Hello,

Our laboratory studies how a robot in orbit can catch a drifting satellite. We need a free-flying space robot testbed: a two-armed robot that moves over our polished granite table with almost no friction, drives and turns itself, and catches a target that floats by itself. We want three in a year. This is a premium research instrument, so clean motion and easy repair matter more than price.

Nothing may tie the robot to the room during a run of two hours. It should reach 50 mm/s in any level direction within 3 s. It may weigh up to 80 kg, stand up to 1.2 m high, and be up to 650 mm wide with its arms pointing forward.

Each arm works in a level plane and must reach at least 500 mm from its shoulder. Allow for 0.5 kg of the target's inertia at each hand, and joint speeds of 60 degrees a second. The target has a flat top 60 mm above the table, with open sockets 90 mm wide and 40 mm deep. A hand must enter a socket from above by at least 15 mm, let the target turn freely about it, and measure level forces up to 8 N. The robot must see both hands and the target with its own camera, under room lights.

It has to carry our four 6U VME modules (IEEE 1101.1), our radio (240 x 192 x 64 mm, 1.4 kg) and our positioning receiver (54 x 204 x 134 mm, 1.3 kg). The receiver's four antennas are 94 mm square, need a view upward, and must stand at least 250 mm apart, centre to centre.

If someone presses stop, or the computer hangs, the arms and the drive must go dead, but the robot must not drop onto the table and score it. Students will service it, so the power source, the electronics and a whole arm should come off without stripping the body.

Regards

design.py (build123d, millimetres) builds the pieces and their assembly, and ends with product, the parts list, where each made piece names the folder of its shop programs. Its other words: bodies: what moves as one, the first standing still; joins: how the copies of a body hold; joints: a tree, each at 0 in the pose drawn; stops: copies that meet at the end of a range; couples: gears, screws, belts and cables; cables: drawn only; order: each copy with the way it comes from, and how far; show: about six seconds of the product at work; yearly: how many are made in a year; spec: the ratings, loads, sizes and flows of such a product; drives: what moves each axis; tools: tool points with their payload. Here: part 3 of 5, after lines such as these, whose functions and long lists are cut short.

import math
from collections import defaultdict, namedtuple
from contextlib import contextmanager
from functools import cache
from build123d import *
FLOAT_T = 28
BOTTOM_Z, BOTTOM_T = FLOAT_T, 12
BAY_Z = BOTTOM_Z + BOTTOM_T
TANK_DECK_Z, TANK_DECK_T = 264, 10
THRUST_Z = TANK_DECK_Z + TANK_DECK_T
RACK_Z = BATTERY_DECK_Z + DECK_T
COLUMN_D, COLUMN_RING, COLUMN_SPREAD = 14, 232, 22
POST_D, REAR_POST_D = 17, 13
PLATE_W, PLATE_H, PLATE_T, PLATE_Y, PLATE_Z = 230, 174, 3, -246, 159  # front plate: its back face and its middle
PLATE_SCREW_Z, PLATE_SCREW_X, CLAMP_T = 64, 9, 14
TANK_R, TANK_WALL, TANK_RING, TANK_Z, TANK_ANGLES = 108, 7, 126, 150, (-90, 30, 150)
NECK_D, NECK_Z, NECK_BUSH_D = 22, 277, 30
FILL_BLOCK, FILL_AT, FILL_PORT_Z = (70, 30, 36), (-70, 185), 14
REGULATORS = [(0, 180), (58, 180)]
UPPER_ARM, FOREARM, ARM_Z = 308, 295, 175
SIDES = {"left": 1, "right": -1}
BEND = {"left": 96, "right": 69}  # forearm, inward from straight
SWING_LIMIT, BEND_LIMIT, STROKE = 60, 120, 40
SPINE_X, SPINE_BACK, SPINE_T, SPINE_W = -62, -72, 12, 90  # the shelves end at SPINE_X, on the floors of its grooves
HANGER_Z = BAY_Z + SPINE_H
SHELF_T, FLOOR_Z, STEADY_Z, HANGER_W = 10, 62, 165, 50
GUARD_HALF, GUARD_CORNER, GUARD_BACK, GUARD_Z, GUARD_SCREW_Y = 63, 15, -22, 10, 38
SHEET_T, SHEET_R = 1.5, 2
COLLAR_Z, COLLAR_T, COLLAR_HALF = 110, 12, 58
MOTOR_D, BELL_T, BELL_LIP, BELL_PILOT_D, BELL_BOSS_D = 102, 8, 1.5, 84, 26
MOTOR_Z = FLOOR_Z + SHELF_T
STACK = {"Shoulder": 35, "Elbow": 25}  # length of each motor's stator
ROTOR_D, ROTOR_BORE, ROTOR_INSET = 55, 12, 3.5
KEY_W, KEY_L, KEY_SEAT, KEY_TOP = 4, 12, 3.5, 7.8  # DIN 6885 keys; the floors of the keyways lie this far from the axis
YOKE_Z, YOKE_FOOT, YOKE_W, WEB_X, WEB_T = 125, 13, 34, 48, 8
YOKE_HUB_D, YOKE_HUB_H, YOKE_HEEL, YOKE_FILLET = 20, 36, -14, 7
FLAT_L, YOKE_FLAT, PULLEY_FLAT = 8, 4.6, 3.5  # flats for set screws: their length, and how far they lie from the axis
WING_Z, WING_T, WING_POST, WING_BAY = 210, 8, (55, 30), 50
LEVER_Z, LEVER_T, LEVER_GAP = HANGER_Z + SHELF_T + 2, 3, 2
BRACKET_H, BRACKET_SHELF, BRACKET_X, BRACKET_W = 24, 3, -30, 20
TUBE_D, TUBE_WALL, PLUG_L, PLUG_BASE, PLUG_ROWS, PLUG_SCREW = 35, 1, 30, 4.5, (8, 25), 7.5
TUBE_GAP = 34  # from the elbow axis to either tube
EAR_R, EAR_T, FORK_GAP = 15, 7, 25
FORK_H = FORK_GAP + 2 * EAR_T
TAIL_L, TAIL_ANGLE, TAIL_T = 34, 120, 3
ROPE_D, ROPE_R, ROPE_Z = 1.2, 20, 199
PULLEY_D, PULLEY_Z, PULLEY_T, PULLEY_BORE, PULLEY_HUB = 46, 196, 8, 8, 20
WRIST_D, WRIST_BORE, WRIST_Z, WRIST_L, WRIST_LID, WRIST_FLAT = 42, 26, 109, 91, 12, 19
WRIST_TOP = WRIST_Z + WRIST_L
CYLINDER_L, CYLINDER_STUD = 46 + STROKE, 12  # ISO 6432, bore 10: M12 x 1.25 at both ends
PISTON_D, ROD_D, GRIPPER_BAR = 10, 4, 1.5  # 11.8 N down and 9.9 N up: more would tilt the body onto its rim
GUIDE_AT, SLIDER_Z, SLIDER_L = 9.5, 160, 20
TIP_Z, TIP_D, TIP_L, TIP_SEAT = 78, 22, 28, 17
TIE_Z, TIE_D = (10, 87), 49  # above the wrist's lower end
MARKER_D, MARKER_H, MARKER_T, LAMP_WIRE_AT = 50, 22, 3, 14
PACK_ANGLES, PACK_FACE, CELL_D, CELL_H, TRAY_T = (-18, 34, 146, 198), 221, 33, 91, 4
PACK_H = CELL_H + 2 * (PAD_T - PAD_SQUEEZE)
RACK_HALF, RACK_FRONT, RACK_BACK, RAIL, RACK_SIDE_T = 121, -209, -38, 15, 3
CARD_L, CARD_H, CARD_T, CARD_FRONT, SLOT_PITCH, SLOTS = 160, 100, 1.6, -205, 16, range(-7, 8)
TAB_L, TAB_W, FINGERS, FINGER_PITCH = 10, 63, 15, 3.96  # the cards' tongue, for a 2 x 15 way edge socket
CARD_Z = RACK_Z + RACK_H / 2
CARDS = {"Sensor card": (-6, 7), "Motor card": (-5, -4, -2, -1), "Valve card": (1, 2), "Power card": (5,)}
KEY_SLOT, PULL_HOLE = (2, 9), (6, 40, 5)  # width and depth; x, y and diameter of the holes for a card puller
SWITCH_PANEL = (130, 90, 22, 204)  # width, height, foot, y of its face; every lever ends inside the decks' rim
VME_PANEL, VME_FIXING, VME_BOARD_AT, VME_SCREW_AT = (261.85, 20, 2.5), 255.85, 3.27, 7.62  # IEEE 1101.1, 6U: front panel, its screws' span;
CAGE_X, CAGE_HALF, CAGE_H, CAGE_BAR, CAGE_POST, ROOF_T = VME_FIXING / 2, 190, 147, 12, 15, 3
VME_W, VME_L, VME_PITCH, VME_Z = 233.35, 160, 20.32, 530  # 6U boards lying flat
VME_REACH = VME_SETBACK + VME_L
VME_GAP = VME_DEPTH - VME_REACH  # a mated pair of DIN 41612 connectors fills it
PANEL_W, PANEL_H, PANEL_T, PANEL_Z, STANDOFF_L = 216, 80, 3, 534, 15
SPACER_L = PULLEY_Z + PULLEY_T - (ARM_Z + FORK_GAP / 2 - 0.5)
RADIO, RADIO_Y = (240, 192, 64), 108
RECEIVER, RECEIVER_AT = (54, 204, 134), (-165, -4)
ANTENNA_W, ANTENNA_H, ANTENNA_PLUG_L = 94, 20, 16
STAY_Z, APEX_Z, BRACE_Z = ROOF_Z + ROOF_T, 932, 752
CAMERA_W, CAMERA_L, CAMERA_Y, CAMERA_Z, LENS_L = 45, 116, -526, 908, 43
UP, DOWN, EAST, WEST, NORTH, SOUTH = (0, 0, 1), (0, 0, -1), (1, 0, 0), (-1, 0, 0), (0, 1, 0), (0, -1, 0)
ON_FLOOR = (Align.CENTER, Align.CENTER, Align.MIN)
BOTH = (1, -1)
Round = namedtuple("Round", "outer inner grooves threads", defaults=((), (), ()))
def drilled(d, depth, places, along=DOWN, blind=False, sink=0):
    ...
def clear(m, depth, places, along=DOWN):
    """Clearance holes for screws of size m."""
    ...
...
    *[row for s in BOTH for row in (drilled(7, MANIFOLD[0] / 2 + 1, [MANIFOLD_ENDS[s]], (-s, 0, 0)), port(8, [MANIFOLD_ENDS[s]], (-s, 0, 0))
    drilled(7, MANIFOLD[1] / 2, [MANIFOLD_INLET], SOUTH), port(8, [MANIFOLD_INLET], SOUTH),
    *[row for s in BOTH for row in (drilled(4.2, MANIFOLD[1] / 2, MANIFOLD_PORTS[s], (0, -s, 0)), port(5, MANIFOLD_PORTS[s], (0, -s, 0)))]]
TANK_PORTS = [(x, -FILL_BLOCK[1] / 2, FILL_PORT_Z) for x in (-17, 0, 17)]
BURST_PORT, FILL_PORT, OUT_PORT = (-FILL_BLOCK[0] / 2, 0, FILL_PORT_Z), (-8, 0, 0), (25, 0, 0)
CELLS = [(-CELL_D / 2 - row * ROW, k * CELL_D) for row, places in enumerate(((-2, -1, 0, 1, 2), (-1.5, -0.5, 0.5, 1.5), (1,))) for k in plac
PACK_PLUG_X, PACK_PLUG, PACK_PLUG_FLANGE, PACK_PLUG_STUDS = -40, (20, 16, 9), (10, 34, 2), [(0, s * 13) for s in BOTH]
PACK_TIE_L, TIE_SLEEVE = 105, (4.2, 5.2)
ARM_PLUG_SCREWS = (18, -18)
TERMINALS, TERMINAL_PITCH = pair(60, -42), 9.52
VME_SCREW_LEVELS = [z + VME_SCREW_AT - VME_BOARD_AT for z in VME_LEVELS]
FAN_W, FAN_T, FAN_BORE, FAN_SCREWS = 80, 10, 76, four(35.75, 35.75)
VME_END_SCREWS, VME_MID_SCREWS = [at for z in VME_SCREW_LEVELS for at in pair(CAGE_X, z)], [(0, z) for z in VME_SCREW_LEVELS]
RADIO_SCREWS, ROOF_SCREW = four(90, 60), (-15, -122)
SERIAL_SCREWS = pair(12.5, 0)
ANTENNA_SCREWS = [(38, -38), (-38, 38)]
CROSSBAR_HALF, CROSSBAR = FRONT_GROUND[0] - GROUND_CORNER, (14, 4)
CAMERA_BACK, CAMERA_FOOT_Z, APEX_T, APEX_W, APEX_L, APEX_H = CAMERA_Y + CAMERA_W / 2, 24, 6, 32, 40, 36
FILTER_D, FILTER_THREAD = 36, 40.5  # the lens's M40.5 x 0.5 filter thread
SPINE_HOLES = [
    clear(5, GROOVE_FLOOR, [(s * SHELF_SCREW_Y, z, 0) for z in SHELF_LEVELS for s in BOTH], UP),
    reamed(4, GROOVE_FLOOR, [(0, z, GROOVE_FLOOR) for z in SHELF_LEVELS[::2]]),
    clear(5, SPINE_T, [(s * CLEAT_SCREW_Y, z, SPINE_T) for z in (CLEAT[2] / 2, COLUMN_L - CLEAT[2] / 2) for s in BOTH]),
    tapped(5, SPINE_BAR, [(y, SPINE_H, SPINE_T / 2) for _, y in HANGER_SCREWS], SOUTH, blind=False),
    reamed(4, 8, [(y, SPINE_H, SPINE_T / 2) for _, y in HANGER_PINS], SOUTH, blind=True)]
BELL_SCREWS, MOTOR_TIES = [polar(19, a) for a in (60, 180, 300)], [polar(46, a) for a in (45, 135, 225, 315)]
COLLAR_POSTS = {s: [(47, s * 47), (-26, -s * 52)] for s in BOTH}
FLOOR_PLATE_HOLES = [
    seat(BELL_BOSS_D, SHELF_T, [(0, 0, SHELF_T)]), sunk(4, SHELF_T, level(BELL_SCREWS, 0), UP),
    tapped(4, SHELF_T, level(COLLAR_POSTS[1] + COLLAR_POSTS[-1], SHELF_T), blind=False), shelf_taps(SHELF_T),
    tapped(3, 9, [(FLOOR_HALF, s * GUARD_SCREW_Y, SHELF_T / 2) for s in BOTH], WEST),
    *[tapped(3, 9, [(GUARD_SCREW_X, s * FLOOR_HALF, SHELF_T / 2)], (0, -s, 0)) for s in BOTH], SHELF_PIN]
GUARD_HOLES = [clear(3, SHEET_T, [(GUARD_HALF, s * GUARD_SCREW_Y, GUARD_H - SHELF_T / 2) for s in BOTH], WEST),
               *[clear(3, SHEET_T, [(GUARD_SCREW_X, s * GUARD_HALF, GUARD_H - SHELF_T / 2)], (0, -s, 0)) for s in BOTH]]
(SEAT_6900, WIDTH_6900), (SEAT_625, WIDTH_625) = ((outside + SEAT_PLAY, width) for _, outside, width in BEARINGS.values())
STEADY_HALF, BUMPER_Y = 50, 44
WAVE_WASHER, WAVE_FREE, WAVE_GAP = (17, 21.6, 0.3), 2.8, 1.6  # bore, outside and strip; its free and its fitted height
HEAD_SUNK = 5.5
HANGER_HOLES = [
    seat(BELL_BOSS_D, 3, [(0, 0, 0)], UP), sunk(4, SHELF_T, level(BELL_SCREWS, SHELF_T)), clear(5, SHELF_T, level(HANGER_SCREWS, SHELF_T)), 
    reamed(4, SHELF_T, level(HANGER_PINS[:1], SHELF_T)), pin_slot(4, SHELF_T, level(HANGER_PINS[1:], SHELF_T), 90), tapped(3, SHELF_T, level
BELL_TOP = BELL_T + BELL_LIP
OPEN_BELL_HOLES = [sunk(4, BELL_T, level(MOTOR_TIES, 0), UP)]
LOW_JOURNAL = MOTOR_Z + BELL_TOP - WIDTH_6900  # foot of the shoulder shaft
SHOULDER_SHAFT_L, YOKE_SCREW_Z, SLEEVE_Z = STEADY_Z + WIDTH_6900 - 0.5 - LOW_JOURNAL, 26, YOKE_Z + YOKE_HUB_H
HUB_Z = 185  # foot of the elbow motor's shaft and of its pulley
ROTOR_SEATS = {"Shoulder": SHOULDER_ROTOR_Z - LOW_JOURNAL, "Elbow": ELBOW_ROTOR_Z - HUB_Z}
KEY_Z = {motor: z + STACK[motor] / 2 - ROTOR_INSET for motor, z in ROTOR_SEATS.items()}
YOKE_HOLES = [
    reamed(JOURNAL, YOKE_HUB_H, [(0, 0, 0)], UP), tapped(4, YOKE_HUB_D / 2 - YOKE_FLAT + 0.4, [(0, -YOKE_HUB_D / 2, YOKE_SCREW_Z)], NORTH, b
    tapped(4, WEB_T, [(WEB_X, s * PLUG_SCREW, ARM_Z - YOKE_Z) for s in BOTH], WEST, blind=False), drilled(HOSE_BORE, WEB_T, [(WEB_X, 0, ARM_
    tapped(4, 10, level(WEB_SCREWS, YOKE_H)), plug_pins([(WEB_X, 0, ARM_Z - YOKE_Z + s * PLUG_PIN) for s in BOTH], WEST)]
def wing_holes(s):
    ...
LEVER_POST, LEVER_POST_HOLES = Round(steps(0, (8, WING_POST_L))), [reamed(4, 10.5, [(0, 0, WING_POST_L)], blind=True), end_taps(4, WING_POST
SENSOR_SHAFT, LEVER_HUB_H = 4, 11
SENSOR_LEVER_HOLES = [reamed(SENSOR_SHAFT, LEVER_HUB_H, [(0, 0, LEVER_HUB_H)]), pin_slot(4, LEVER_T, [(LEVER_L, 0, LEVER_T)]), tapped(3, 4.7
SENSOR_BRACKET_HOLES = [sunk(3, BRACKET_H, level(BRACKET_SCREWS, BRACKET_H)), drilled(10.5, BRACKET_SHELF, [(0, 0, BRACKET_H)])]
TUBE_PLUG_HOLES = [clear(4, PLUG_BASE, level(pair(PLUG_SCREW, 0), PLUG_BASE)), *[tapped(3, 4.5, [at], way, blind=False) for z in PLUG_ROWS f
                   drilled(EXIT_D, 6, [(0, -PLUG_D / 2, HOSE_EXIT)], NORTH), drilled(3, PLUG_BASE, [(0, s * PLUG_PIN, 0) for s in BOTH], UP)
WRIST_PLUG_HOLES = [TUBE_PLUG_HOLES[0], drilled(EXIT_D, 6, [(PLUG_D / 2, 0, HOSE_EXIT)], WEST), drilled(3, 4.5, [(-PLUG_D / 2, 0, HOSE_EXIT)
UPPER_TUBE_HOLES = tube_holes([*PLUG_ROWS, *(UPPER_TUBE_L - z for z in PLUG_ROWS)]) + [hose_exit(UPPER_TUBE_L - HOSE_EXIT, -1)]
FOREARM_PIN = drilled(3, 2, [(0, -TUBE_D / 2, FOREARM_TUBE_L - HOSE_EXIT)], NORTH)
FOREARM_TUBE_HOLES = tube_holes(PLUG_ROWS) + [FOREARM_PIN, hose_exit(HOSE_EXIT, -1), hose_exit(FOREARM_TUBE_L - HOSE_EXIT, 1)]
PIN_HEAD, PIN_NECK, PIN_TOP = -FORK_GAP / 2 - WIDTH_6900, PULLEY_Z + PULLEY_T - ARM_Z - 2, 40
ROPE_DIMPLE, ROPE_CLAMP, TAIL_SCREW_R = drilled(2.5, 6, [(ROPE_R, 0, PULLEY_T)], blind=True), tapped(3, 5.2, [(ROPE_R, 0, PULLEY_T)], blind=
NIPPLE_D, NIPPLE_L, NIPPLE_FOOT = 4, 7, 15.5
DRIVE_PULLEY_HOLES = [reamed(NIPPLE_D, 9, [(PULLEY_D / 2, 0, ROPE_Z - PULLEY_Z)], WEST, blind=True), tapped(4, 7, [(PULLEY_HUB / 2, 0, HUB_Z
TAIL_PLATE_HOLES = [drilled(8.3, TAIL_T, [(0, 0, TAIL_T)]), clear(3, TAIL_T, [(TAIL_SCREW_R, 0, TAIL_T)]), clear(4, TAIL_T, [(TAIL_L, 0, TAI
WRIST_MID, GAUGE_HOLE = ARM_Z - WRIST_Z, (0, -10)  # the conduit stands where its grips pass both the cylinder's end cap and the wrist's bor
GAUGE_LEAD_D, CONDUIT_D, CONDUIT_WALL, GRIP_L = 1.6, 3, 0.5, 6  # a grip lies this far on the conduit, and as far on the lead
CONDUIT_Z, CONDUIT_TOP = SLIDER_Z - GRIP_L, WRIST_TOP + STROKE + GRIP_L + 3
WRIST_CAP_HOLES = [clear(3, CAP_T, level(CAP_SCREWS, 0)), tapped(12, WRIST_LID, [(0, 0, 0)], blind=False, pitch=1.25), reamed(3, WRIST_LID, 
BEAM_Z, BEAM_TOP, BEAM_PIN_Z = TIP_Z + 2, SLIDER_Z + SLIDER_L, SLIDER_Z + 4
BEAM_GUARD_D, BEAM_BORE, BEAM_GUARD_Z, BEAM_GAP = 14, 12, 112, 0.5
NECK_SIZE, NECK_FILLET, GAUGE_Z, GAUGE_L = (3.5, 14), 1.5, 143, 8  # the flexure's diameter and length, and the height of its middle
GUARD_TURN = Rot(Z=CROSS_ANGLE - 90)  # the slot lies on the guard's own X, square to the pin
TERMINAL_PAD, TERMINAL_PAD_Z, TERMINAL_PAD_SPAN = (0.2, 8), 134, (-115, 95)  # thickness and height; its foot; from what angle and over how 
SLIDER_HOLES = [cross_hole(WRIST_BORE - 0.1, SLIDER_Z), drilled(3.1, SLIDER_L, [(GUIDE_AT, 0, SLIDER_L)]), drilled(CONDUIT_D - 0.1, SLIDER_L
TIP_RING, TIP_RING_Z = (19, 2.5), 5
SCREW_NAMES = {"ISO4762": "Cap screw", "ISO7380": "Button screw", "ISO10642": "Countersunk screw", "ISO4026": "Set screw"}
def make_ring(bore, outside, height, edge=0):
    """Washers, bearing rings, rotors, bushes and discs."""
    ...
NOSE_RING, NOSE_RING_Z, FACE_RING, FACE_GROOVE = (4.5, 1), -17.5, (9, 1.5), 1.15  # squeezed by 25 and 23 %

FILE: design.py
def make_battery_pack():
    with BuildPart() as pack:
        with BuildSketch():
            with Locations(*CELLS):
                Circle(CELL_D / 2 - 0.2)
            Polygon(*[CELLS[k] for k in (0, 5, 7, 9, 8, 4)], align=None)
            with Locations(*PACK_TIES):
                Circle(TIE_SLEEVE[1] / 2 + 0.1, mode=Mode.SUBTRACT)
        extrude(amount=CELL_H / 2, both=True)
    return pack.part


def make_deck_stud():
    return lathe_piece(Round(steps(-DECK_STUD_L, (5, 0), edge=0.5)))


def make_pack_tie():
    return lathe_piece(Round([(1.5, -PACK_TIE_L), (2, 0.5 - PACK_TIE_L), (2, 0)]))


def make_pack_plug():
    with BuildPart() as plug:
        Box(*PACK_PLUG, align=ON_FLOOR)
        chamfer(plug.edges().filter_by(Axis.X).group_by(Axis.Z)[-1][0], 3)  # key
        Box(*PACK_PLUG_FLANGE, align=ON_FLOOR)
        drill([clear(3, PACK_PLUG_FLANGE[2], level(PACK_PLUG_STUDS, PACK_PLUG_FLANGE[2]))])
    return plug.part


def make_clinch_stud():
    return lathe_piece(Round([(1.5, 0), (1.5, 7.6), (1.1, 8)]))


def make_lead_clamp():
    """Each of its two channels is 0.2 lower than the three leads that it holds."""
    with BuildPart() as clamp:
        Box(*LEAD_CLAMP, align=ON_FLOOR)
        chamfer(clamp.edges().filter_by(Axis.X).group_by(Axis.Z)[-1], 1.5)
        with Locations(*[(0, s * LEAD_CHANNEL) for s in BOTH]):
            Box(LEAD_CLAMP[0], 3 * PACK_LEAD_PITCH, PACK_LEAD_D - 0.2, align=ON_FLOOR, mode=Mode.SUBTRACT)
        drill([LEAD_CLAMP_HOLE])
    return clamp.part


def make_fuse_holder():
    return lathe_piece(Round(steps(-28, (10, -10), (12, 0), (22, 3), (13, 10), edge=0.6)))


def make_stop_button():
    return lathe_piece(Round(steps(-34, (14, -12), (16, 0), (22, 5), (14, 10), (30, 20), edge=1.5)))


RESET_L = 20


def make_reset_button():
    return lathe_piece(Round(steps(-RESET_L, (10, -10), (12, 0), (17, 3), (10, 4.5), edge=0.5)))


UNIT_PLUG, CONVERTER_PLUGS, DIODE_STUDS = (20, 10, 10), pair(30, 0), four(5, 6.5)


def flanged_box(size, body, screws, plugs=(), studs=()):
    with BuildPart() as unit:
        block(size[0], size[1], (0, 3))
        block(body, size[1], (0, size[2]))
        for at in level(plugs, size[2]):
            keyed_plug(*UNIT_PLUG, at)
        for at in level(studs, size[2]):
            boss(7, 3, at)
        drill([clear(4, 3, level(screws, 3))])
    return unit.part


def make_converter():
    return flanged_box(CONVERTER, 92, CONVERTER_SCREWS, CONVERTER_PLUGS)


def make_gyro():
    return flanged_box(GYRO, 36, GYRO_SCREWS, [(0, 0)])


def make_pack_diodes():
    return flanged_box(DIODE_BLOCK, 20, DIODE_SCREWS, studs=DIODE_STUDS)


SOCKET_H, HEADER_Y, HEADER_H, TERMINAL_H = 15, 20, 16, 14
HEADER_X = {k: (k - math.copysign(0.5, k)) * SLOT_PITCH for slots in CARDS.values() for k in slots}  # behind each slot, half a pitch inward


SOCKET_FLOOR = RACK_BACK - CARD_FRONT - CARD_L


def make_card_socket():
    with BuildPart() as socket:
        block(9, TAB_W + 4, (0, SOCKET_H))
        block(CARD_T, TAB_W, (SOCKET_FLOOR, SOCKET_H), Mode.SUBTRACT)
        chamfer(socket.faces().sort_by(Axis.Z)[-1].inner_wires()[0].edges(), 0.8)
    return socket.part


def make_socket_key():
    with BuildPart() as key:
        Box(CARD_T, KEY_SLOT[0] - 0.6, SOCKET_H - SOCKET_FLOOR - 0.5, align=ON_FLOOR)
    return key.part


def make_loom_plug():
    with BuildPart() as plug:
        block(8.6, 33, (0, 9))
        block(6, 29, (9, HEADER_H))
        block((3, 4), 4, (9, 12))  # key
    return plug.part


def make_bus_terminal():
    with BuildPart() as terminal:
        block(48, 12, (0, TERMINAL_H))
        for k in range(-2, 3):
            boss(5, 2, (k * TERMINAL_PITCH, 0, TERMINAL_H), DOWN, Mode.SUBTRACT)
    return terminal.part


ARM_PLUG, ARM_PLUG_GRIP = (22, 54, 26), 13


def make_arm_plug():
    with BuildPart() as plug:
        block(*ARM_PLUG[:2], (0, 5))
        block(ARM_PLUG[0], ARM_PLUG[1] - 4, (0, ARM_PLUG[2]))
        chamfer(plug.edges().group_by(Axis.Z)[-1], 5)
        drill([clear(3, ARM_PLUG[2], [(0, y, ARM_PLUG[2]) for y in ARM_PLUG_SCREWS]), drilled(6, ARM_PLUG[2] - ARM_PLUG_GRIP, [(0, y, ARM_PLUG[2]) for y in ARM_PLUG_SCREWS])])
    return plug.part


VME_P1, VME_P2, VME_PLUG = 66.675, -66.675, (84, 8)  # two 96-way DIN 41612 connectors, 133.35 apart
VME_RISE, REAR_PLUG_L, FRONT_PLUG = VME_SCREW_AT - VME_BOARD_AT, 20, (30, 8, 10)
VME_PANEL_HOLES = drilled(2.7, VME_PANEL[2], [(x, -VME_REACH - VME_PANEL[2], z) for x, z in pair(CAGE_X, VME_RISE)], NORTH)
VME_BACKPLANE_T, VME_POWER = 3, (60, -26)
VME_BACKPLANE_HOLES = [clear(2.5, VME_BACKPLANE_T, level(places, 0)) for places in (VME_MID_SCREWS, VME_END_SCREWS)]


def keyed_plug(width, depth, height, at=(0, 0, 0), along=UP, across=EAST, mode=Mode.ADD):
    """A connector body with one corner cut off, so that it mates one way only."""
    with BuildSketch(Plane(at, x_dir=across, z_dir=along), mode=Mode.PRIVATE) as section:
        Rectangle(width, depth)
        chamfer(section.vertices().sort_by_distance((width, depth, 0))[0], min(width, depth) / 4)
    extrude(section.sketch, height, mode=mode)


def make_plug(width, depth, height):
    with BuildPart() as plug:
        keyed_plug(width, depth, height)
    return plug.part


FRONT_SOCKET = (0, 3 - VME_REACH, VME_RISE + 3)  # the floor of the socket in each module's front


@cache
def make_computer_board():
    """A module with its front panel and two handles."""
    low = (VME_PITCH - VME_PANEL[1]) / 2 - VME_BOARD_AT
    front, span = -VME_REACH - VME_PANEL[2], (low, low + VME_PANEL[1])
    with BuildPart() as board:
        block(VME_W, (-VME_L, 0), CARD_T)
        with Locations((0, -VME_L / 2 - 5, 0)):
            with GridLocations(52, 44, 4, 3):
                Box(36, 24, 5, align=ON_FLOOR)
        with Locations(*[(x, 0, VME_RISE) for x in (VME_P1, VME_P2)]):
            block(VME_PLUG[0], (-8, VME_GAP - 3), VME_PLUG[1])
        block(VME_PANEL[0], (front, -VME_REACH), span)
        for s in BOTH:
            block((s * 106, s * 113), (-VME_REACH, 7 - VME_L), (0, 7))
            block((s * 112, s * 118), (front - 12, front), span)
            block((s * 102, s * 118), (front - 12, front - 9), span)
        with Locations(FRONT_SOCKET):
            Box(FRONT_PLUG[0] + 4, 6, FRONT_PLUG[1] + 6)
        keyed_plug(*FRONT_PLUG, FRONT_SOCKET, SOUTH, mode=Mode.SUBTRACT)
        drill([VME_PANEL_HOLES])
    return board.part


def make_computer_backplane():
    """Behind each P2 stands a keyed shroud for the plug of a loom; the converter's lead has a plug of its own."""
    with BuildPart() as board:
        block(VME_PANEL[0], 84, (-VME_BACKPLANE_T, 0))
        for y in VME_SCREW_LEVELS:
            with Locations((VME_P1, y), (VME_P2, y)):
                Box(VME_PLUG[0] + 6, VME_PLUG[1] + 3, VME_GAP, align=ON_FLOOR)
                with Locations((0, 0, 3)):
                    Box(*VME_PLUG, VME_GAP, align=ON_FLOOR, mode=Mode.SUBTRACT)
            with Locations((VME_P2, y, -VME_BACKPLANE_T - 4)):
                Box(VME_PLUG[0] + 6, VME_PLUG[1] + 3, 8)
            keyed_plug(*VME_PLUG, 8, (VME_P2, y, -VME_BACKPLANE_T), DOWN, mode=Mode.SUBTRACT)
        keyed_plug(34, 12, REAR_PLUG_L, (*VME_POWER, -VME_BACKPLANE_T), DOWN)
        drill(VME_BACKPLANE_HOLES)
    return board.part


def make_fan():
    with BuildPart() as fan:
        with BuildSketch():
            RectangleRounded(FAN_W, FAN_W, 4)
            Circle(FAN_BORE / 2, mode=Mode.SUBTRACT)
            Circle(16)
            with PolarLocations(26, 7):
                Rectangle(26, 5, rotation=20)
        extrude(amount=FAN_T)
        drill([tapped(4, FAN_T, level(FAN_SCREWS, FAN_T), blind=False)])
    return fan.part


def make_standoff():
    with BuildPart() as standoff:
        hexagon(5, STANDOFF_L)
        boss(2.5, 8, along=DOWN)
        drill([tapped(2.5, 8, [(0, 0, STANDOFF_L)], blind=False)])
    return standoff.part


def make_serial_socket():
    with BuildPart() as socket:
        block(31, 12.5, (0, 1))
        with BuildSketch(Plane.XY.offset(-8)):
            RectangleRounded(17, 9, 2.5)
        extrude(amount=14)
        drill([clear(3, 1, level(SERIAL_SCREWS, 1))])
    return socket.part


def make_coax_socket():
    return lathe_piece(Round(steps(-10, (10, 0), (13, 2), (9.6, 12), edge=0.3)))


COAX_PLUG_L = 24


def make_coax_plug():
    return lathe_piece(Round(steps(0, (14, 12), (8, COAX_PLUG_L), edge=0.6)), [drilled(9.6, 8, [(0, 0, 0)], UP)])


def make_coax_coupler():
    return lathe_piece(Round(steps(-18, (9, -13), (14, -3), (10, 3), (14, 13), (9, 18), edge=0.6)))

def make_radio():
    width, depth, height = RADIO
    with BuildPart() as radio:
        for inset, low, high in [(2, 0, height)] + [(0, z, z + 4) for z in range(0, height, 6)]:
            with BuildSketch(Plane.XY.offset(low)) as layer:
                Rectangle(width - 2 * inset, depth - 2 * inset)
                chamfer(layer.vertices(), 20)
            extrude(amount=high - low)
        for x, _ in pair(67, 0):
            block((x - 2, x + 2), depth + 3, (0, height))
            block((x - 2, x + 2), (depth / 2 - 12, depth / 2 + 1.5), (height, height + 3))
        for y in (-60, 60):
            block(width + 3, (y - 2, y + 2), (0, height))
        drill([tapped(4, 9, level(RADIO_SCREWS, 0), UP, blind=False)])
    return radio.part


RECEIVER_LID_SCREWS = [(-60, 83), (76, 96), (76, 34)]
RECEIVER_PORTS = [((-6, -RECEIVER[1] / 2, 60), SOUTH), ((0, 40, RECEIVER[2]), UP), ((0, 0, RECEIVER[2]), UP), ((0, 80, RECEIVER[2]), UP), ((-14, RECEIVER[1] / 2, 31), NORTH)]


def make_receiver():
    with BuildPart() as unit:
        Box(*RECEIVER, align=ON_FLOOR)
        fillet(unit.edges().filter_by(Axis.Z), 3)
        for at, way in RECEIVER_PORTS:
            boss(11, 10, at, way)
        for y, z in RECEIVER_LID_SCREWS:
            boss(5.5, 1.2, (-RECEIVER[0] / 2, y, z), WEST)
        block((-9, 5), (-RECEIVER[1] / 2 - 2, 0), (40, 82))  # the plate round its front socket
        drill([tapped(4, 10, level(RECEIVER_SCREWS, 0), UP, blind=False)])
    return unit.part


def make_antenna():
    with BuildPart() as antenna:
        with BuildSketch():
            RectangleRounded(ANTENNA_W, ANTENNA_W, 11)
        extrude(amount=ANTENNA_H)
        fillet(antenna.edges().group_by(Axis.Z)[-1], 5)
        boss(9, ANTENNA_PLUG_L, along=DOWN)
        drill([clear(3, ANTENNA_H, level(ANTENNA_SCREWS, ANTENNA_H)), drilled(6, 3.5, level(ANTENNA_SCREWS, ANTENNA_H))])
    return antenna.part


C_MOUNT, LENS_COLLAR, CAMERA_PORTS = 25.4, 8, [(-5, 8), (9, 2)]  # C-mount: 1 inch, 32 threads an inch
CAMERA_FOOT = (0, CAMERA_W / 2, APEX_Z + CAMERA_FOOT_Z - CAMERA_Z)


def make_camera():
    with BuildPart() as camera:
        Box(CAMERA_W, CAMERA_W, CAMERA_L, align=ON_FLOOR)
        fillet(camera.edges().filter_by(Axis.Z), 3)
        block(CAMERA_W + 1, CAMERA_W, (CAMERA_L - 4, CAMERA_L))
        for x, y in CAMERA_PORTS:
            boss(9.6, 8, (x, y, CAMERA_L))
        boss(8, 7, (12, -13, CAMERA_L))
        drill([drilled(C_MOUNT, 8, [(0, 0, 0)], UP), drilled(6.35, 8, [CAMERA_FOOT], SOUTH)])
    return camera.part


def make_lens():
    """Its own collar seats on the camera's flange, 17.526 from the sensor, so that it focuses on the markers 557 below."""
    barrel = steps(-LENS_L, (44, 7 - LENS_L), (40, -30), (43, -22), (40, -16), (42, -LENS_COLLAR - 1), (39, -LENS_COLLAR), (42, 0), (C_MOUNT, 4), edge=0.5)
    return lathe_piece(Round(barrel), [drilled(FILTER_THREAD, 5, [(0, 0, -LENS_L)], UP), drilled(FILTER_THREAD + 0.5, 1.4, [(0, 0, -LENS_L)], UP)])


MOTOR_PLUG, COMMUTATOR_D = (18, 12, 7), 40  # the plug is on the side toward the front plate


def make_stator(motor):
    length = STACK[motor]
    with BuildPart() as stator:
        turn(Round(steps(0, (MOTOR_D, length), edge=0), steps(0, (BELL_PILOT_D, 3), (ROTOR_D + 1, length - 3), (BELL_PILOT_D, length), edge=0, inside=True)))
        if motor == "Elbow":
            with Locations((0, 0, length - 3.3)):  # brush ring
                add(make_ring(COMMUTATOR_D + 0.2, ROTOR_D + 12, 1.5))
        drill([clear(4, length, level(MOTOR_TIES, length))])
    return stator.part


def make_motor_plug():
    """Its back follows the stator, whose axis is Z."""
    with BuildPart() as plug:
        keyed_plug(*MOTOR_PLUG[:2], MOTOR_PLUG[2] + 2, (MOTOR_D / 2 - 2, 0, 0), EAST, NORTH)
        Cylinder(MOTOR_D / 2 + 0.02, 20, mode=Mode.SUBTRACT)
    return plug.part


def make_rotor(motor):
    length = STACK[motor] - 2 * ROTOR_INSET
    with BuildPart() as rotor:
        add(make_ring(ROTOR_BORE, ROTOR_D, length, 0.5))
        if motor == "Elbow":
            with Locations((0, 0, -1.5)):  # commutator
                add(make_ring(COMMUTATOR_D - 12, COMMUTATOR_D, 1.5))
        block((0, KEY_TOP), KEY_W + 0.02, (0, length), Mode.SUBTRACT)
    return rotor.part


SENSOR_H, SENSOR_PLUG_END = 18, 17


def make_sensor():
    """z = 0 lies on its bracket; the threaded bush points down, and the plug to -X."""
    with BuildPart() as sensor:
        turn(Round(steps(-9, (10, 0), (22, SENSOR_H), edge=0.5)))
        keyed_plug(9, 7, 8, (-SENSOR_PLUG_END, 0, SENSOR_H / 2), EAST, NORTH)
        drill([drilled(SENSOR_SHAFT + 0.04, 21, [(0, 0, -9)], UP), drilled(10, 8.1, [(0, 0, 4)], UP)])
    return sensor.part


def make_sensor_shaft():
    return lathe_piece(Round(steps(7 - BRACKET_H, (SENSOR_SHAFT, 4.05), (9, 12.05), edge=0.2)))


def make_rope():
    """A closed loop round both pulleys, with its turnbuckle in one strand; it is drawn to 60 N."""
    with BuildPart() as rope:
        with BuildLine():
            Line((0, ROPE_R), (UPPER_ARM, ROPE_R))
            CenterArc((UPPER_ARM, 0), ROPE_R, 90, -180)
            Line((UPPER_ARM, -ROPE_R), (0, -ROPE_R))
            CenterArc((0, 0), ROPE_R, 270, -180)
        with BuildSketch(Plane((0, ROPE_R, 0), z_dir=EAST)):
            Circle(ROPE_D / 2)
        sweep()
        boss(3, 22, (UPPER_ARM - 90, ROPE_R, 0), EAST)
    return rope.part


def make_rope_nipple():
    return lathe_piece(Round(steps(0, (NIPPLE_D - 0.03, NIPPLE_L), edge=0.3)), [drilled(ROPE_D + 0.2, NIPPLE_D, [(0, NIPPLE_D / 2, ROPE_R - NIPPLE_FOOT)], SOUTH)])


GRIPPER_PLUG, GRIPPER_PLUG_AT = (5, 10, 12), Rot(Z=200) * Pos(16, 0, WRIST_TOP)  # parts the gauges' and the lamp's wires at the wrist
CYLINDER_PORTS, PISTON_Z = (8, CYLINDER_L - 10), (56, 64)
ROD_END, ROD_THREAD = -28, 12


def make_cylinder():
    """ISO 6432, bore 10; z = 0 lies on the wrist."""
    with BuildPart() as cylinder:
        turn(Round(steps(-CYLINDER_STUD, (12, 0), (15, 16), (12, CYLINDER_L - 18), (15, CYLINDER_L), (12, CYLINDER_L + CYLINDER_STUD), edge=0.4)))
        for z in CYLINDER_PORTS:
            boss(6, 14, (0, 0, z), WEST)
        boss(PISTON_D, PISTON_Z[1] - PISTON_Z[0] + STROKE, (0, 0, PISTON_Z[1]), DOWN, Mode.SUBTRACT)
        boss(ROD_D + 0.04, PISTON_Z[0] + CYLINDER_STUD, (0, 0, -CYLINDER_STUD), mode=Mode.SUBTRACT)
    return cylinder.part


def make_piston_rod():
    return lathe_piece(Round(steps(ROD_END, (ROD_D, PISTON_Z[0]), (PISTON_D - 0.04, PISTON_Z[1]), edge=0.3)))


def make_lead_grip():
    """As shrunk: over the conduit's end below z = 0, and over the lead above it."""
    tube, wire, wall = CONDUIT_D / 2, GAUGE_LEAD_D / 2, 0.5
    return lathe_piece(Round([(tube + wall, -GRIP_L), (tube + wall, wall), (wire + wall, 2), (wire + wall, GRIP_L)], [(tube, -GRIP_L), (tube, 0), (wire, 0), (wire, GRIP_L)]))


def make_terminal_pad():
    """As bonded round the beam guard."""
    with BuildPart() as pad:
        with BuildSketch(Plane.XZ.rotated((0, 0, TERMINAL_PAD_SPAN[0]))):
            with Locations((BEAM_GUARD_D / 2, 0)):
                Rectangle(*TERMINAL_PAD, align=(Align.MIN, Align.MIN))
        revolve(axis=Axis.Z, revolution_arc=TERMINAL_PAD_SPAN[1])
    return pad.part


def make_marker_lamp():
    return lathe_piece(Round([(1.8, -3.5), (2.05, -3), (2.05, 0), (4.5, 0), (4.5, 2), (3.5, 3.8), (1.5, 5)]))


def make_sleeve():
    """Foam pipe sleeve, drawn as its two ties squeeze it."""
    r, waist = WRIST_D / 2, TIE_D / 2
    with BuildPart() as sleeve:
        with BuildSketch(Plane.XZ):
            with BuildLine():
                Polyline((waist, TIE_Z[1] - 2), (waist, TIE_Z[1] + 2), (waist + 1, WRIST_L + 2), (r, WRIST_L + 2), (r, 0), (waist + 1.5, 0), (waist, TIE_Z[0] - 2), (waist, TIE_Z[0] + 2))
                ThreePointArc((waist, TIE_Z[0] + 2), (waist + 4.5, sum(TIE_Z) / 2), (waist, TIE_Z[1] - 2))
            make_face()
        revolve(axis=Axis.Z)
        boss(TUBE_D + 0.4, WRIST_D, (0, 0, WRIST_MID), WEST, Mode.SUBTRACT)
    return sleeve.part


LOOM_AT = (43, 39)  # where the arm's hoses and wires are tied to the lever post, clear of the side jet at full swing


def make_loom_tie():
    span = math.dist(LOOM_AT, WING_POST)
    with BuildPart() as tie:
        with BuildSketch():
            with Locations((span / 2, 0)):
                SlotCenterToCenter(span, 10)
                SlotCenterToCenter(span, 8, mode=Mode.SUBTRACT)
            with Locations((span / 2, 6)):
                Rectangle(4.5, 3.5)
        extrude(amount=2.5)
    return tie.part


MAST_TIE_Z, MAST_LEAD, BAR_TIE_X = 540, (POST_D + 3) / 2, -79


def make_mast_tie():
    """Round a front mast and the antenna lead at its -X side."""
    with BuildPart() as tie:
        with BuildSketch():
            teardrop(POST_D / 2 + 1.2, 2.7, MAST_LEAD, 180)
            with Locations((POST_D / 2 + 3, 0)):
                Rectangle(5, 6)
        extrude(amount=1.8, both=True)
        with BuildSketch():
            teardrop(POST_D / 2, 1.5, MAST_LEAD, 180)
        extrude(amount=1.8, both=True, mode=Mode.SUBTRACT)
    return tie.part


def make_bar_tie():
    with BuildPart() as tie:
        block(3.6, CROSSBAR[0] + 2.4, (-1.2, CROSSBAR[1] + 1.2))
        block(5, (-CROSSBAR[0] / 2, 6 - CROSSBAR[0] / 2), (CROSSBAR[1], CROSSBAR[1] + 5))
        block(5, CROSSBAR[0], (0, CROSSBAR[1]), Mode.SUBTRACT)
    return tie.part


def make_tie():
    with BuildPart() as tie:
        Cylinder(TIE_D / 2 + 1.2, 3.6)
        block((TIE_D / 2, TIE_D / 2 + 6), 6, 5)
        Cylinder(TIE_D / 2, 3.6, mode=Mode.SUBTRACT)
        block((TIE_D / 2 - 1, TIE_D / 2 + 0.6), 6, (1.8, 3), Mode.SUBTRACT)
        block((TIE_D / 2 - 1, TIE_D / 2 + 0.6), 6, (-3, -1.8), Mode.SUBTRACT)
    return tie.part


# ================================================================ Where each copy stands, on which body, and in what order
PLACES, BODIES, JOINS, SCREWS, BENCHES = defaultdict(list), defaultdict(list, base=[]), [], {}, [[]]
HOME, FLIP = Location(), Rot(Y=180)


def heading(frame, way):
    return [round(v, 5) for v in Vector(spot(frame, *way)) - frame.position]


def facing(at, way, x_dir=None):
    return Plane(at, x_dir=x_dir, z_dir=way).location


def against(way):
    return tuple(-v for v in way)


def place(name, frame, body="base"):
    PLACES[name].append(frame)
    copy = f"{name}-{len(PLACES[name])}"
    BODIES[body].append(copy)
    return copy


def step(copies, way, travel):
    BENCHES[-1].append({"put": copies, "from": list(way), "travel": travel} if BENCHES[-1] else {"put": copies})
    return copies


def put(name, frames, way=UP, travel=60, body="base"):
    """Copies that come in one step, from one side."""
    return step([place(name, frame, body) for frame in frames], way, travel)


def one(name, frame, way=UP, travel=60, body="base", join=None):
    """A single copy; join is the copy that holds it, and how."""
    copy = put(name, [frame], way, travel, body)[0]
    if join:
        JOINS.append([copy, *join])
    return copy


def fit(name, frame, travel=30, body="base", join=None, way=UP):
    """A copy that comes along its own axis."""
    return one(name, frame, heading(frame, way), travel, body, join)


def unit(frame, parts, way, travel):
    """The fixed and the moving part of one bought unit: (name, body) each."""
    return step([place(name, frame, body) for name, body in parts], way, travel)


@contextmanager
def bench(name, way=UP, travel=60):
    """What is put inside is built aside, and then comes in as one."""
    BENCHES.append([])
    yield
    inner = BENCHES.pop()
    BENCHES[-1].append({"group": name, "steps": inner})
    BENCHES[-1].append({"put": [f"@{name}"], "from": list(way), "travel": travel})


def screws(standard, m, length, frames, row, body="base", only=slice(None), depth=0, travel=0):
    """A screw in each hole of a row, on each of the frames."""
    name = f"{SCREW_NAMES[standard]} M{m}x{length}"
    SCREWS[name] = standard, m, length
    by_way, copies = defaultdict(list), []
    for frame in frames if isinstance(frames, list) else [frames]:
        by_way[tuple(heading(frame, against(row.along)))] += [frame * facing(at, against(row.along)) * Pos(Z=-depth) for at in row.places[only]]
    for way, seats in by_way.items():
        copies += put(name, seats, way, travel or length + depth + 5, body)
    return copies


def reverse(row):
    """The same holes, entered from their other end."""
    return row._replace(places=[tuple(Vector(at) + Vector(row.along) * row.depth) for at in row.places], along=against(row.along))


def bearing(size, frame, way, travel, outer, inner, housing=None):
    """Its outer ring is bonded into the housing; without one, it is free to slide."""
    rings = unit(frame, [(f"Bearing {size} outer", outer), (f"Bearing {size} inner", inner)], way, travel)
    if housing:
        JOINS.append([rings[0], housing, "glue"])
    return rings[1]


def stand(points, z):
    return [Pos(x, y, z) for x, y in points]


def pins(name, frame, row, deep, holder, body="base"):
    """A pin pressed so deep into each hole of a row."""
    for at in row.places:
        fit(name, frame * facing(at, against(row.along)) * Pos(Z=-deep), deep + 4, body, (holder, "press"))


def wrap(name, frame, core, body="base", how="tied", join="tie"):
    copy = place(name, frame, body)
    BENCHES[-1].append({"put": [copy], "in_place": how})
    JOINS.append([copy, core, join])


STATOR_MID = {"Elbow": HANGER_Z - BELL_T - STACK["Elbow"] / 2, "Shoulder": MOTOR_Z + BELL_T + STACK["Shoulder"] / 2}
MOTOR_PLUGS = {(side, name): SHOULDERS[side] * Pos(Z=z) * Rot(Z=-90 * s) for side, s in SIDES.items() for name, z in STATOR_MID.items()}
SPINES = {side: at * facing((SPINE_BACK, 0, BAY_Z), EAST, NORTH) for side, at in SHOULDERS.items()}


def motor(side, name, bell, shaft, turning):
    """Builds a torque motor out from its bearing bell; gives its stator, rotor and shaft. The bearings are pressed on first, by their inner rings,
    with the shaft's other end on the anvil; their outer rings then slide into the bells and are bonded, so that no pressing force passes the balls."""
    out, length, seated = heading(bell, UP), STACK[name], Pos(Z=BELL_TOP - WIDTH_6900)
    lid = bell * Pos(Z=2 * BELL_T + length) * FLIP
    with bench(f"{side} {name.lower()} rotor", out, 20):
        axle = one(f"{name} shaft", shaft, body=turning)
        fit("Key", shaft * facing((KEY_SEAT, 0, KEY_Z[name]), EAST, UP), 10, turning)
        rotor = one(f"{name} rotor", shaft * Pos(Z=ROTOR_SEATS[name]), UP, 100, turning, (axle, "glue"))
        rings = [bearing("6900", bell * seated, against(out), 15, "base", turning, f"Bearing bell-{len(PLACES['Bearing bell'])}")]
        if name == "Elbow":
            rings.append(bearing("6900", lid * seated, out, 60, "base", turning, f"Nose bell-{len(PLACES['Nose bell']) + 1}"))
    stator = one(f"{name} stator", bell * Pos(Z=BELL_T), out, 110)
    one("Nose bell" if name == "Elbow" else "Open bell", lid, out, 80)
    JOINS.extend([ring, axle, "press"] for ring in rings)
    screws("ISO10642", 4, {"Shoulder": 50, "Elbow": 40}[name], lid, OPEN_BELL_HOLES[0])
    fit("Motor plug", MOTOR_PLUGS[side, name], 10, join=(stator, "glue"), way=EAST)
    return stator, rotor, axle


def sensor(side, name, frame, fixed, turning, turned=0):
    with bench(f"{side} {name} sensor", heading(frame, UP), 30):
        one("Sensor bracket", frame, body=fixed)
        parts = unit(frame * Pos(Z=BRACKET_H) * Rot(Z=turned), [("Angle sensor", fixed), ("Angle sensor shaft", turning)], heading(frame, UP), 25)
        fit("Nut M10", frame * Pos(Z=BRACKET_H - BRACKET_SHELF - 5), 25, fixed, way=DOWN)
    screws("ISO10642", 3, 30, frame, SENSOR_BRACKET_HOLES[0], fixed)
    return parts[1]


def plug(frame, body, mate, name="Tube plug", table=TUBE_PLUG_HOLES):
    pins("Spring pin 3x8", frame, table[-1]._replace(along=DOWN), 8 - PLUG_BASE, mate, body)
    copy = fit(name, frame, 45, body)
    screws("ISO4762", 4, 10, frame, table[0], body)
    return copy


def along_link(frame, x):
    return frame * facing((x, 0, ARM_Z), EAST, NORTH)


ARMS = {side: {} for side in SIDES}
DRIVE_PULLEYS = {side: UPPERS[side] * Pos(Z=PULLEY_Z) * Rot(Z=180 - s * (BEND[side] - BEND_LIMIT / 2)) for side, s in SIDES.items()}


def shoulder(side):
    s, at, upper, arm, spine = SIDES[side], SHOULDERS[side], UPPERS[side], ARMS[side], SPINES[side]
    link, drive, floor = f"{side} upper arm", f"{side} elbow drive", at * Pos(Z=FLOOR_Z)
    one("Floor plate", floor)
    one("Bearing bell", at * Pos(Z=MOTOR_Z), UP, 10)
    screws("ISO10642", 4, 16, floor, FLOOR_PLATE_HOLES[1])
    *arm["shoulder motor"], shaft = motor(side, "Shoulder", at * Pos(Z=MOTOR_Z), upper * Pos(Z=LOW_JOURNAL) * Rot(Z=-90), link)
    put("Collar spacer", [at * frame for frame in stand(COLLAR_POSTS[s], MOTOR_Z)], UP, 110)
    one("Collar", at * Pos(Z=COLLAR_Z), UP, 160)
    screws("ISO10642", 4, 60, at * Pos(Z=COLLAR_Z), sunk(4, COLLAR_T, level(COLLAR_POSTS[s], COLLAR_T)))
    with bench(f"{side} yoke", UP, 150):
        plug(along_link(upper, WEB_X), link, one("Yoke", upper * Pos(Z=YOKE_Z), body=link))
    one("Shaft sleeve", upper * Pos(Z=SLEEVE_Z), UP, 130, link)
    with bench(f"{side} steady", UP, 110):
        steady = one("Steady", at * Pos(Z=STEADY_Z))
        one("Wave washer", at * Pos(Z=STEADY_Z + WIDTH_6900 + WAVE_GAP / 2), DOWN, 15)
        JOINS.append([bearing("6900", at * Pos(Z=STEADY_Z), DOWN, 15, "base", link), shaft, "press"])
        for y in (BUMPER_Y, -BUMPER_Y):
            fit("Bumper", at * facing((0, y, STEADY_Z + SHELF_T / 2), WEST), 25, join=(steady, "glue"), way=DOWN)
    with bench(f"{side} spine", heading(at, WEST), 20):
        back = one("Spine", spine)
        for row in SPINE_HOLES[1::3]:
            pins("Dowel 4x16", spine, row, 8, back)
    screws("ISO4762", 5, 20, spine, SPINE_HOLES[0])
    one("Shaft washer", upper * Pos(Z=STEADY_Z + WIDTH_6900), UP, 100, link)
    screws("ISO4762", 5, 10, upper, clear(5, 1, [(0, 0, STEADY_Z + WIDTH_6900 + 1.5)]), link)
    screws("ISO4026", 4, 5, upper * Pos(Z=YOKE_Z), YOKE_HOLES[1], link, depth=YOKE_HUB_D / 2 - YOKE_FLAT - 5)
    wing_at = upper * Pos(Z=WING_Z)
    with bench(f"{side} wing", UP, 70):
        one(f"{side.title()} wing", wing_at, body=link)
        post_at = wing_at * Pos(WING_POST[0], s * WING_POST[1], WING_T)
        arm["post"] = one("Lever post", post_at, UP, 10, link)
        pins("Dowel 4x16", post_at, LEVER_POST_HOLES[0], 10, arm["post"], link)
        screws("ISO4762", 4, 16, wing_at, wing_holes(s)[1], link)
    screws("ISO10642", 4, 16, wing_at, wing_holes(s)[0], link)
    pulley_at, hanger = DRIVE_PULLEYS[side], at * Pos(Z=HANGER_Z)
    with bench(f"{side} elbow motor", UP, 100):
        one("Hanger", hanger)
        bell = hanger * Rot(X=180)
        one("Bearing bell", bell, DOWN, 10)
        screws("ISO10642", 4, 16, hanger, HANGER_HOLES[1])
        arm["elbow motor"] = motor(side, "Elbow", bell, pulley_at * Pos(Z=HUB_Z - PULLEY_Z), drive)[:2]
        arm["drive pulley"] = one("Drive pulley", pulley_at, DOWN, 25, drive)
        screws("ISO4026", 4, 6, pulley_at, DRIVE_PULLEY_HOLES[1], drive, depth=PULLEY_HUB / 2 - PULLEY_FLAT - 6)
    screws("ISO4762", 5, 14, hanger, HANGER_HOLES[2], depth=HEAD_SUNK)
    lever = upper * Pos(Z=LEVER_Z) * Rot(Z=s * math.degrees(math.atan2(WING_POST[1], WING_POST[0])))
    one("Sensor lever", lever, UP, 20, link)
    sensor(side, "shoulder", hanger * Pos(Z=SHELF_T), "base", link, 90 * s)
    screws("ISO4026", 3, 4, lever, SENSOR_LEVER_HOLES[2], link)


def mount_shoulder(side):
    out, guard = heading(SHOULDERS[side], EAST), SHOULDERS[side] * Pos(Z=GUARD_Z)
    with bench(f"{side} shoulder", out, 90):
        shoulder(side)
    screws("ISO4762", 5, 25, SPINES[side], SPINE_HOLES[2])
    one("Guard", guard, out, 100)
    for row in GUARD_HOLES:
        screws("ISO7380", 3, 8, guard, row)


def elbow(side):
    s, arm, link, fore = SIDES[side], ARMS[side], f"{side} upper arm", f"{side} forearm"
    fixed, moving = ELBOWS[side] * Pos(Z=ARM_Z), FORES[side] * Pos(Z=ARM_Z)
    fork = one("Fork", fixed, body=link)
    plug(fixed * facing((-TUBE_GAP, 0, 0), WEST, SOUTH), link, fork)
    lower = bearing("6900", fixed * Pos(Z=PIN_HEAD), UP, 45, link, fore, fork)
    with bench(f"{side} knuckle", heading(moving, EAST), 50):
        plug(along_link(FORES[side], TUBE_GAP), fore, one(f"{side.title()} knuckle", moving, body=fore))
    upper = bearing("6900", fixed * Pos(Z=FORK_GAP / 2), UP, 15, link, fore, fork)
    pin = one("Elbow pin", moving, DOWN, 70, fore)
    JOINS.extend([ring, pin, "press"] for ring in (lower, upper))
    pulley_at = FORES[side] * Pos(Z=PULLEY_Z) * Rot(Z=s * BEND_LIMIT / 2)
    arm["elbow pulley"] = one("Elbow pulley", pulley_at, UP, 30, fore)
    screws("ISO4026", 3, 4, pulley_at, ROPE_CLAMP, fore, depth=PULLEY_Z + PULLEY_T - ROPE_Z - ROPE_D / 2 - 4)
    tail = FORES[side] * Pos(Z=PULLEY_Z + PULLEY_T) * Rot(Z=s * TAIL_ANGLE)
    one("Short spacer", tail * Pos(TAIL_L, 0, -SPACER_L), UP, 35, fore)
    one("Tail plate", tail, UP, 20, fore)
    screws("ISO7380", 3, 10, tail, TAIL_PLATE_HOLES[1], fore)
    screws("ISO4762", 4, 25, tail, TAIL_PLATE_HOLES[2], fore)
    one("Nut M8", tail * Pos(Z=TAIL_T) * Rot(Z=30), UP, 15, fore)
    coupling = one("Coupling", moving * Pos(Z=PIN_HEAD - 13.5), DOWN, 15, fore, (pin, "clamp"))
    JOINS.append([coupling, sensor(side, "elbow", fixed * Pos(Z=-FORK_H / 2) * Rot(X=180), link, fore), "clamp"])


def gripper(side):
    at, arm, fore, plunger, tip = WRISTS[side], ARMS[side], f"{side} forearm", f"{side} plunger", f"{side} tip"
    wrist = one("Wrist", at * Pos(Z=WRIST_Z), body=fore)
    top, slider = at * Pos(Z=WRIST_TOP), at * Pos(Z=SLIDER_Z)
    with bench(f"{side} plunger", UP, 130):
        cap = one("Wrist cap", top, body=fore)
        arm["cylinder"] = unit(top * Rot(Z=-25), [("Cylinder", fore), ("Piston rod", plunger)], UP, 60)
        one("Nut M4", at * Pos(Z=BEAM_TOP), DOWN, 20, plunger)
        with bench(f"{side} force beam", DOWN, 70):  # it stays still, while the rod is turned into it and locked by the nut
            beam = one("Force beam", at * Pos(Z=BEAM_Z), body=plunger)
            wrap("Gauge bridge", at * Pos(Z=GAUGE_Z - GAUGE_L / 2), beam, plunger, "wound", "glue")
            guard = one("Beam guard", at * Pos(Z=BEAM_GUARD_Z) * GUARD_TURN, DOWN, 105, plunger)
            fit("Terminal pad", at * Pos(Z=TERMINAL_PAD_Z) * GUARD_TURN, 10, plunger, (guard, "glue"), SOUTH)
            with bench(f"{side} slider", UP, 35):
                conduit = one("Conduit", at * Pos(*GAUGE_HOLE, CONDUIT_Z), UP, 30, plunger, (one("Slider", slider, body=plunger), "press"))
                one("Lead grip", at * Pos(*GAUGE_HOLE, CONDUIT_Z) * FLIP, DOWN, 10, plunger, (conduit, "glue"))
            pins("Spring pin 3x24", slider, SLIDER_HOLES[0], 25, beam, plunger)
        one("Lead grip", at * Pos(*GAUGE_HOLE, CONDUIT_TOP), UP, 10, plunger, (conduit, "glue"))
        one("Dowel 3x80", at * Pos(GUIDE_AT, 0, WRIST_TOP - 80), UP, 85, fore, (cap, "press"))
        one("Gripper plug", at * GRIPPER_PLUG_AT, UP, 15, fore, (cap, "glue"))
    screws("ISO4762", 3, 10, top, WRIST_CAP_HOLES[0], fore)
    with bench(f"{side} tip", DOWN, 35):
        arm["tip"] = one("Tip", at * Pos(Z=TIP_Z), body=tip)
        for k in (1, 2):
            bearing("625", at * Pos(Z=TIP_Z + TIP_SEAT - WIDTH_625 * k), DOWN, 25, tip, plunger, arm["tip"])
        one("Tip ring", at * Pos(Z=TIP_Z + TIP_RING_Z), DOWN, 12, tip)
    one("Nut M5", at * Pos(Z=TIP_Z + TIP_SEAT - 2 * WIDTH_625 - 4.7), DOWN, 15, plunger)
    disc = one("Marker disc", at * Pos(Z=WRIST_TOP + CYLINDER_L), UP, 15, fore)
    one("Marker lamp", at * Pos(Z=WRIST_TOP + CYLINDER_L + MARKER_H), UP, 10, fore, (disc, "glue"))
    one("Wire bush", at * Pos(-LAMP_WIRE_AT, 0, WRIST_TOP + CYLINDER_L + MARKER_H), UP, 10, fore, (disc, "press"))
    sleeve = one("Sleeve", at * Pos(Z=WRIST_Z), DOWN, 140, fore)
    arm["wrist plug"] = plug(at * facing((-WRIST_FLAT, 0, ARM_Z), WEST, UP), fore, wrist, "Wrist plug", WRIST_PLUG_HOLES)
    for z, angle in zip(TIE_Z, (-25, -40)):
        wrap("Cable tie", at * Pos(Z=WRIST_Z + z) * Rot(Z=angle if side == "right" else angle + 170), sleeve, fore)


def hose_bush(frame, row, tube, body):
    fit("Hose bush", frame * facing(row.places[0], against(row.along)), 12, body, (tube, "press"))


def links(side):
    arm, link, fore = ARMS[side], f"{side} upper arm", f"{side} forearm"
    tube = along_link(UPPERS[side], WEB_X)
    upper_tube = fit("Upper tube", tube, 40, link)
    with bench(f"{side} elbow", heading(tube, UP), 40):
        elbow(side)
    for row in UPPER_TUBE_HOLES[:-1]:
        screws("ISO7380", 3, 5, tube, row, link)
    hose_bush(tube, UPPER_TUBE_HOLES[-1], upper_tube, link)
    tube = along_link(FORES[side], TUBE_GAP)
    fore_tube = fit("Forearm tube", tube, 40, fore)
    for row in FOREARM_TUBE_HOLES[:-3]:
        screws("ISO7380", 3, 5, tube, row, fore)
    with bench(f"{side} gripper", heading(tube, UP), 45):
        gripper(side)
    JOINS.append([arm["wrist plug"], fore_tube, "glue"])
    pins("Spring pin 3x8", tube, FOREARM_PIN, 8, arm["wrist plug"], fore)
    for row in FOREARM_TUBE_HOLES[-2:]:
        hose_bush(tube, row, fore_tube, fore)
    post, loom = (Vector(x, SIDES[side] * y) for x, y in (WING_POST, LOOM_AT))
    wrap("Loom tie", UPPERS[side] * facing((post.X, post.Y, 250), UP, loom - post), arm["post"], link)
    nipple = place("Rope nipple", DRIVE_PULLEYS[side] * facing((NIPPLE_FOOT, 0, ROPE_Z - PULLEY_Z), EAST, DOWN), f"{side} elbow drive")
    BENCHES[-1].append({"put": [nipple], "path": [heading(DRIVE_PULLEYS[side], (10, 0, 0)), heading(SHOULDERS[side], (0, SIDES[side] * 70, 0)), heading(SHOULDERS[side], (120, 0, 0))]})
    arm["rope"] = place("Drive rope", UPPERS[side] * Pos(Z=ROPE_Z) * Rot(X=90 - 90 * SIDES[side]), link)
    BENCHES[-1].append({"put": [arm["rope"]], "in_place": "wound"})


def ported(name, frame, at, way, travel=25):
    """A fitting screwed into a port that was drilled along way."""
    return fit(name, frame * facing(at, against(way)), travel)


def thruster(k, at):
    one("Thruster block", at)
    for j, (mouth, way) in enumerate(VALVE_PORTS):
        valve = at * facing(mouth, against(way))
        with bench(f"thruster valve {2 * k + j + 1}", heading(valve, UP), 25):
            fit("Thruster valve", valve)
            fit("Face ring", valve * Pos(Z=FACE_GROOVE / 2), 25, way=DOWN)
            fit("Nose ring", valve * Pos(Z=NOSE_RING_Z), 6, way=DOWN)
    for name, mouths in (("Nozzle", NOZZLE_PORTS), ("Barb", [GALLERY_MOUTHS[k % 2]]), ("Small plug", [GALLERY_MOUTHS[1 - k % 2]])):
        for mouth in mouths:
            ported(name, at, *mouth)


FILL = Pos(*FILL_AT, TANK_DECK_Z - FILL_BLOCK[2])
SHUTOFF = FILL * Pos(*OUT_PORT) * Rot(X=180)
NEEDLES = [Rot(Z=a) * Pos(FEED_RING, 0, FLOAT_T) for a in FEED_ANGLES]
NECK_WAYS = (100, 150, 40)  # where each tank's elbow points

PLATE_CLAMPS = [Pos(x, COLUMN_Y, PLATE_Z + z - CLAMP_T / 2) for x, z in four(COLUMN_X, PLATE_SCREW_Z)]


def gas_layers():
    one("Flotation plate", HOME)
    one("Splitter", Pos(Z=FLOAT_T), UP, 15)
    with bench("gas bay", UP, 40):
        bottom = Pos(Z=BOTTOM_Z)
        one("Bottom deck", bottom)
        put("Column", stand(COLUMNS, BAY_Z), UP, 10)
        for frames in (PLATE_CLAMPS[2:], PLATE_CLAMPS[:2]):
            put("Plate clamp", frames, UP, 190)
        screws("ISO4026", 5, 8, PLATE_CLAMPS, PLATE_CLAMP_HOLES[2], depth=CLAMP_W / 2 - COLUMN_D / 2 - 8)
        put("Cleat", [cleat * Pos(Z=BAY_Z) for cleat in CLEATS], UP, 10)
        screws("ISO10642", 5, 20, bottom, BOTTOM_DECK_HOLES[1])
    screws("ISO10642", 6, 20, bottom, BOTTOM_DECK_HOLES[0])
    put("Needle valve", NEEDLES, UP, 20)
    put("Tank seat", [tank * Pos(Z=BAY_Z) for tank in TANKS], UP, 290)
    put("Seat cushion", [tank * Pos(Z=CUSHION_Z) for tank in TANKS], UP, 290)
    put("Tank", [tank * Pos(Z=TANK_Z) for tank in TANKS], UP, 290)
    deck = Pos(Z=TANK_DECK_Z)
    with bench("tank deck", UP, 190):
        plate = one("Tank deck", deck)
        for tank in TANKS:
            one("Neck bush", tank * Pos(Z=THRUST_Z), UP, 20, join=(plate, "press"))
        put("Tank holder", stand(HOLDERS, TANK_DECK_Z), DOWN, 10)
        put("Tank buffer", [frame * FLIP for frame in stand(HOLDERS, TANK_DECK_Z - HOLDER_L)], DOWN, 15)
        put("Cleat", [cleat * deck * Rot(X=180) for cleat in CLEATS], DOWN, 10)
        with bench("fill block", DOWN, 20):
            one("Fill block", FILL)
            for at in TANK_PORTS:
                ported("Union", FILL, at, NORTH)
            ported("Burst disc", FILL, BURST_PORT, EAST)
            ported("Fill valve", FILL, FILL_PORT, UP)
            fit("Shut-off valve", SHUTOFF)
        put("Regulator", stand(REGULATORS, TANK_DECK_Z), DOWN, 20)
        screws("ISO10642", 5, 20, deck, TANK_DECK_HOLES[1])
        for k, frame in enumerate(THRUSTERS):
            with bench(f"thruster {k + 1}", UP, 30):
                thruster(k, frame * Pos(Z=THRUST_Z))
        screws("ISO4762", 4, 16, deck, TANK_DECK_HOLES[3])
        at = Pos(Z=THRUST_Z)
        with bench("manifold", UP, 30):
            one("Manifold", at)
            for s, name in zip(BOTH, ("Relief valve", "Large plug")):
                ported(name, at, MANIFOLD_ENDS[s], (-s, 0, 0))
                put("Barb", [at * facing(mouth, (0, s, 0)) for mouth in MANIFOLD_PORTS[s] if mouth not in GRIPPER_PORTS], (0, s, 0), 15)
            put("Gripper regulator", [at * facing(mouth, SOUTH) for mouth in GRIPPER_PORTS], SOUTH, 15)
            ported("Inlet barb", at, MANIFOLD_INLET, SOUTH)
        screws("ISO10642", 4, 30, at, MANIFOLD_HOLES[0])
        valves = [frame * at for frame in GRIPPER_VALVES]
        put("Gripper valve", valves, UP, 30)
        screws("ISO4762", 3, 25, valves, clear(3, 16, level(GRIPPER_VALVE_SCREWS, 16)))
    screws("ISO10642", 5, 20, deck, TANK_DECK_HOLES[-1])
    put("Tank elbow", [Pos(*tank.position) * Pos(Z=NECK_Z) * Rot(Z=a) for tank, a in zip(TANKS, NECK_WAYS)], UP, 30)
    put("Deck spacer", stand(REAR_COLUMNS + PROPS + FRONT_PROPS, THRUST_Z), UP, 50)


BACKPLANE = facing((0, RACK_BACK + CARD_T, CARD_Z), SOUTH, EAST)
CARD_SLOTS = sorted(k for slots in CARDS.values() for k in slots)
LIDS = [pack * Pos(Z=RACK_Z + TRAY_T + PACK_H) for pack in PACKS]
SWITCHES = Pos(0, SWITCH_PANEL[3], RACK_Z)


def panel_part(name, frame, nut, thick=SHEET_T, nut_h=0):
    fit(name, frame, 45)
    fit(nut, frame * Pos(Z=-thick - nut_h), 40, way=DOWN)


def toggle(frame, name="Toggle switch", nut="Nut M6"):
    fit(name, frame * Pos(Z=-SHEET_T), 45, way=DOWN)
    fit(nut, frame, 30)
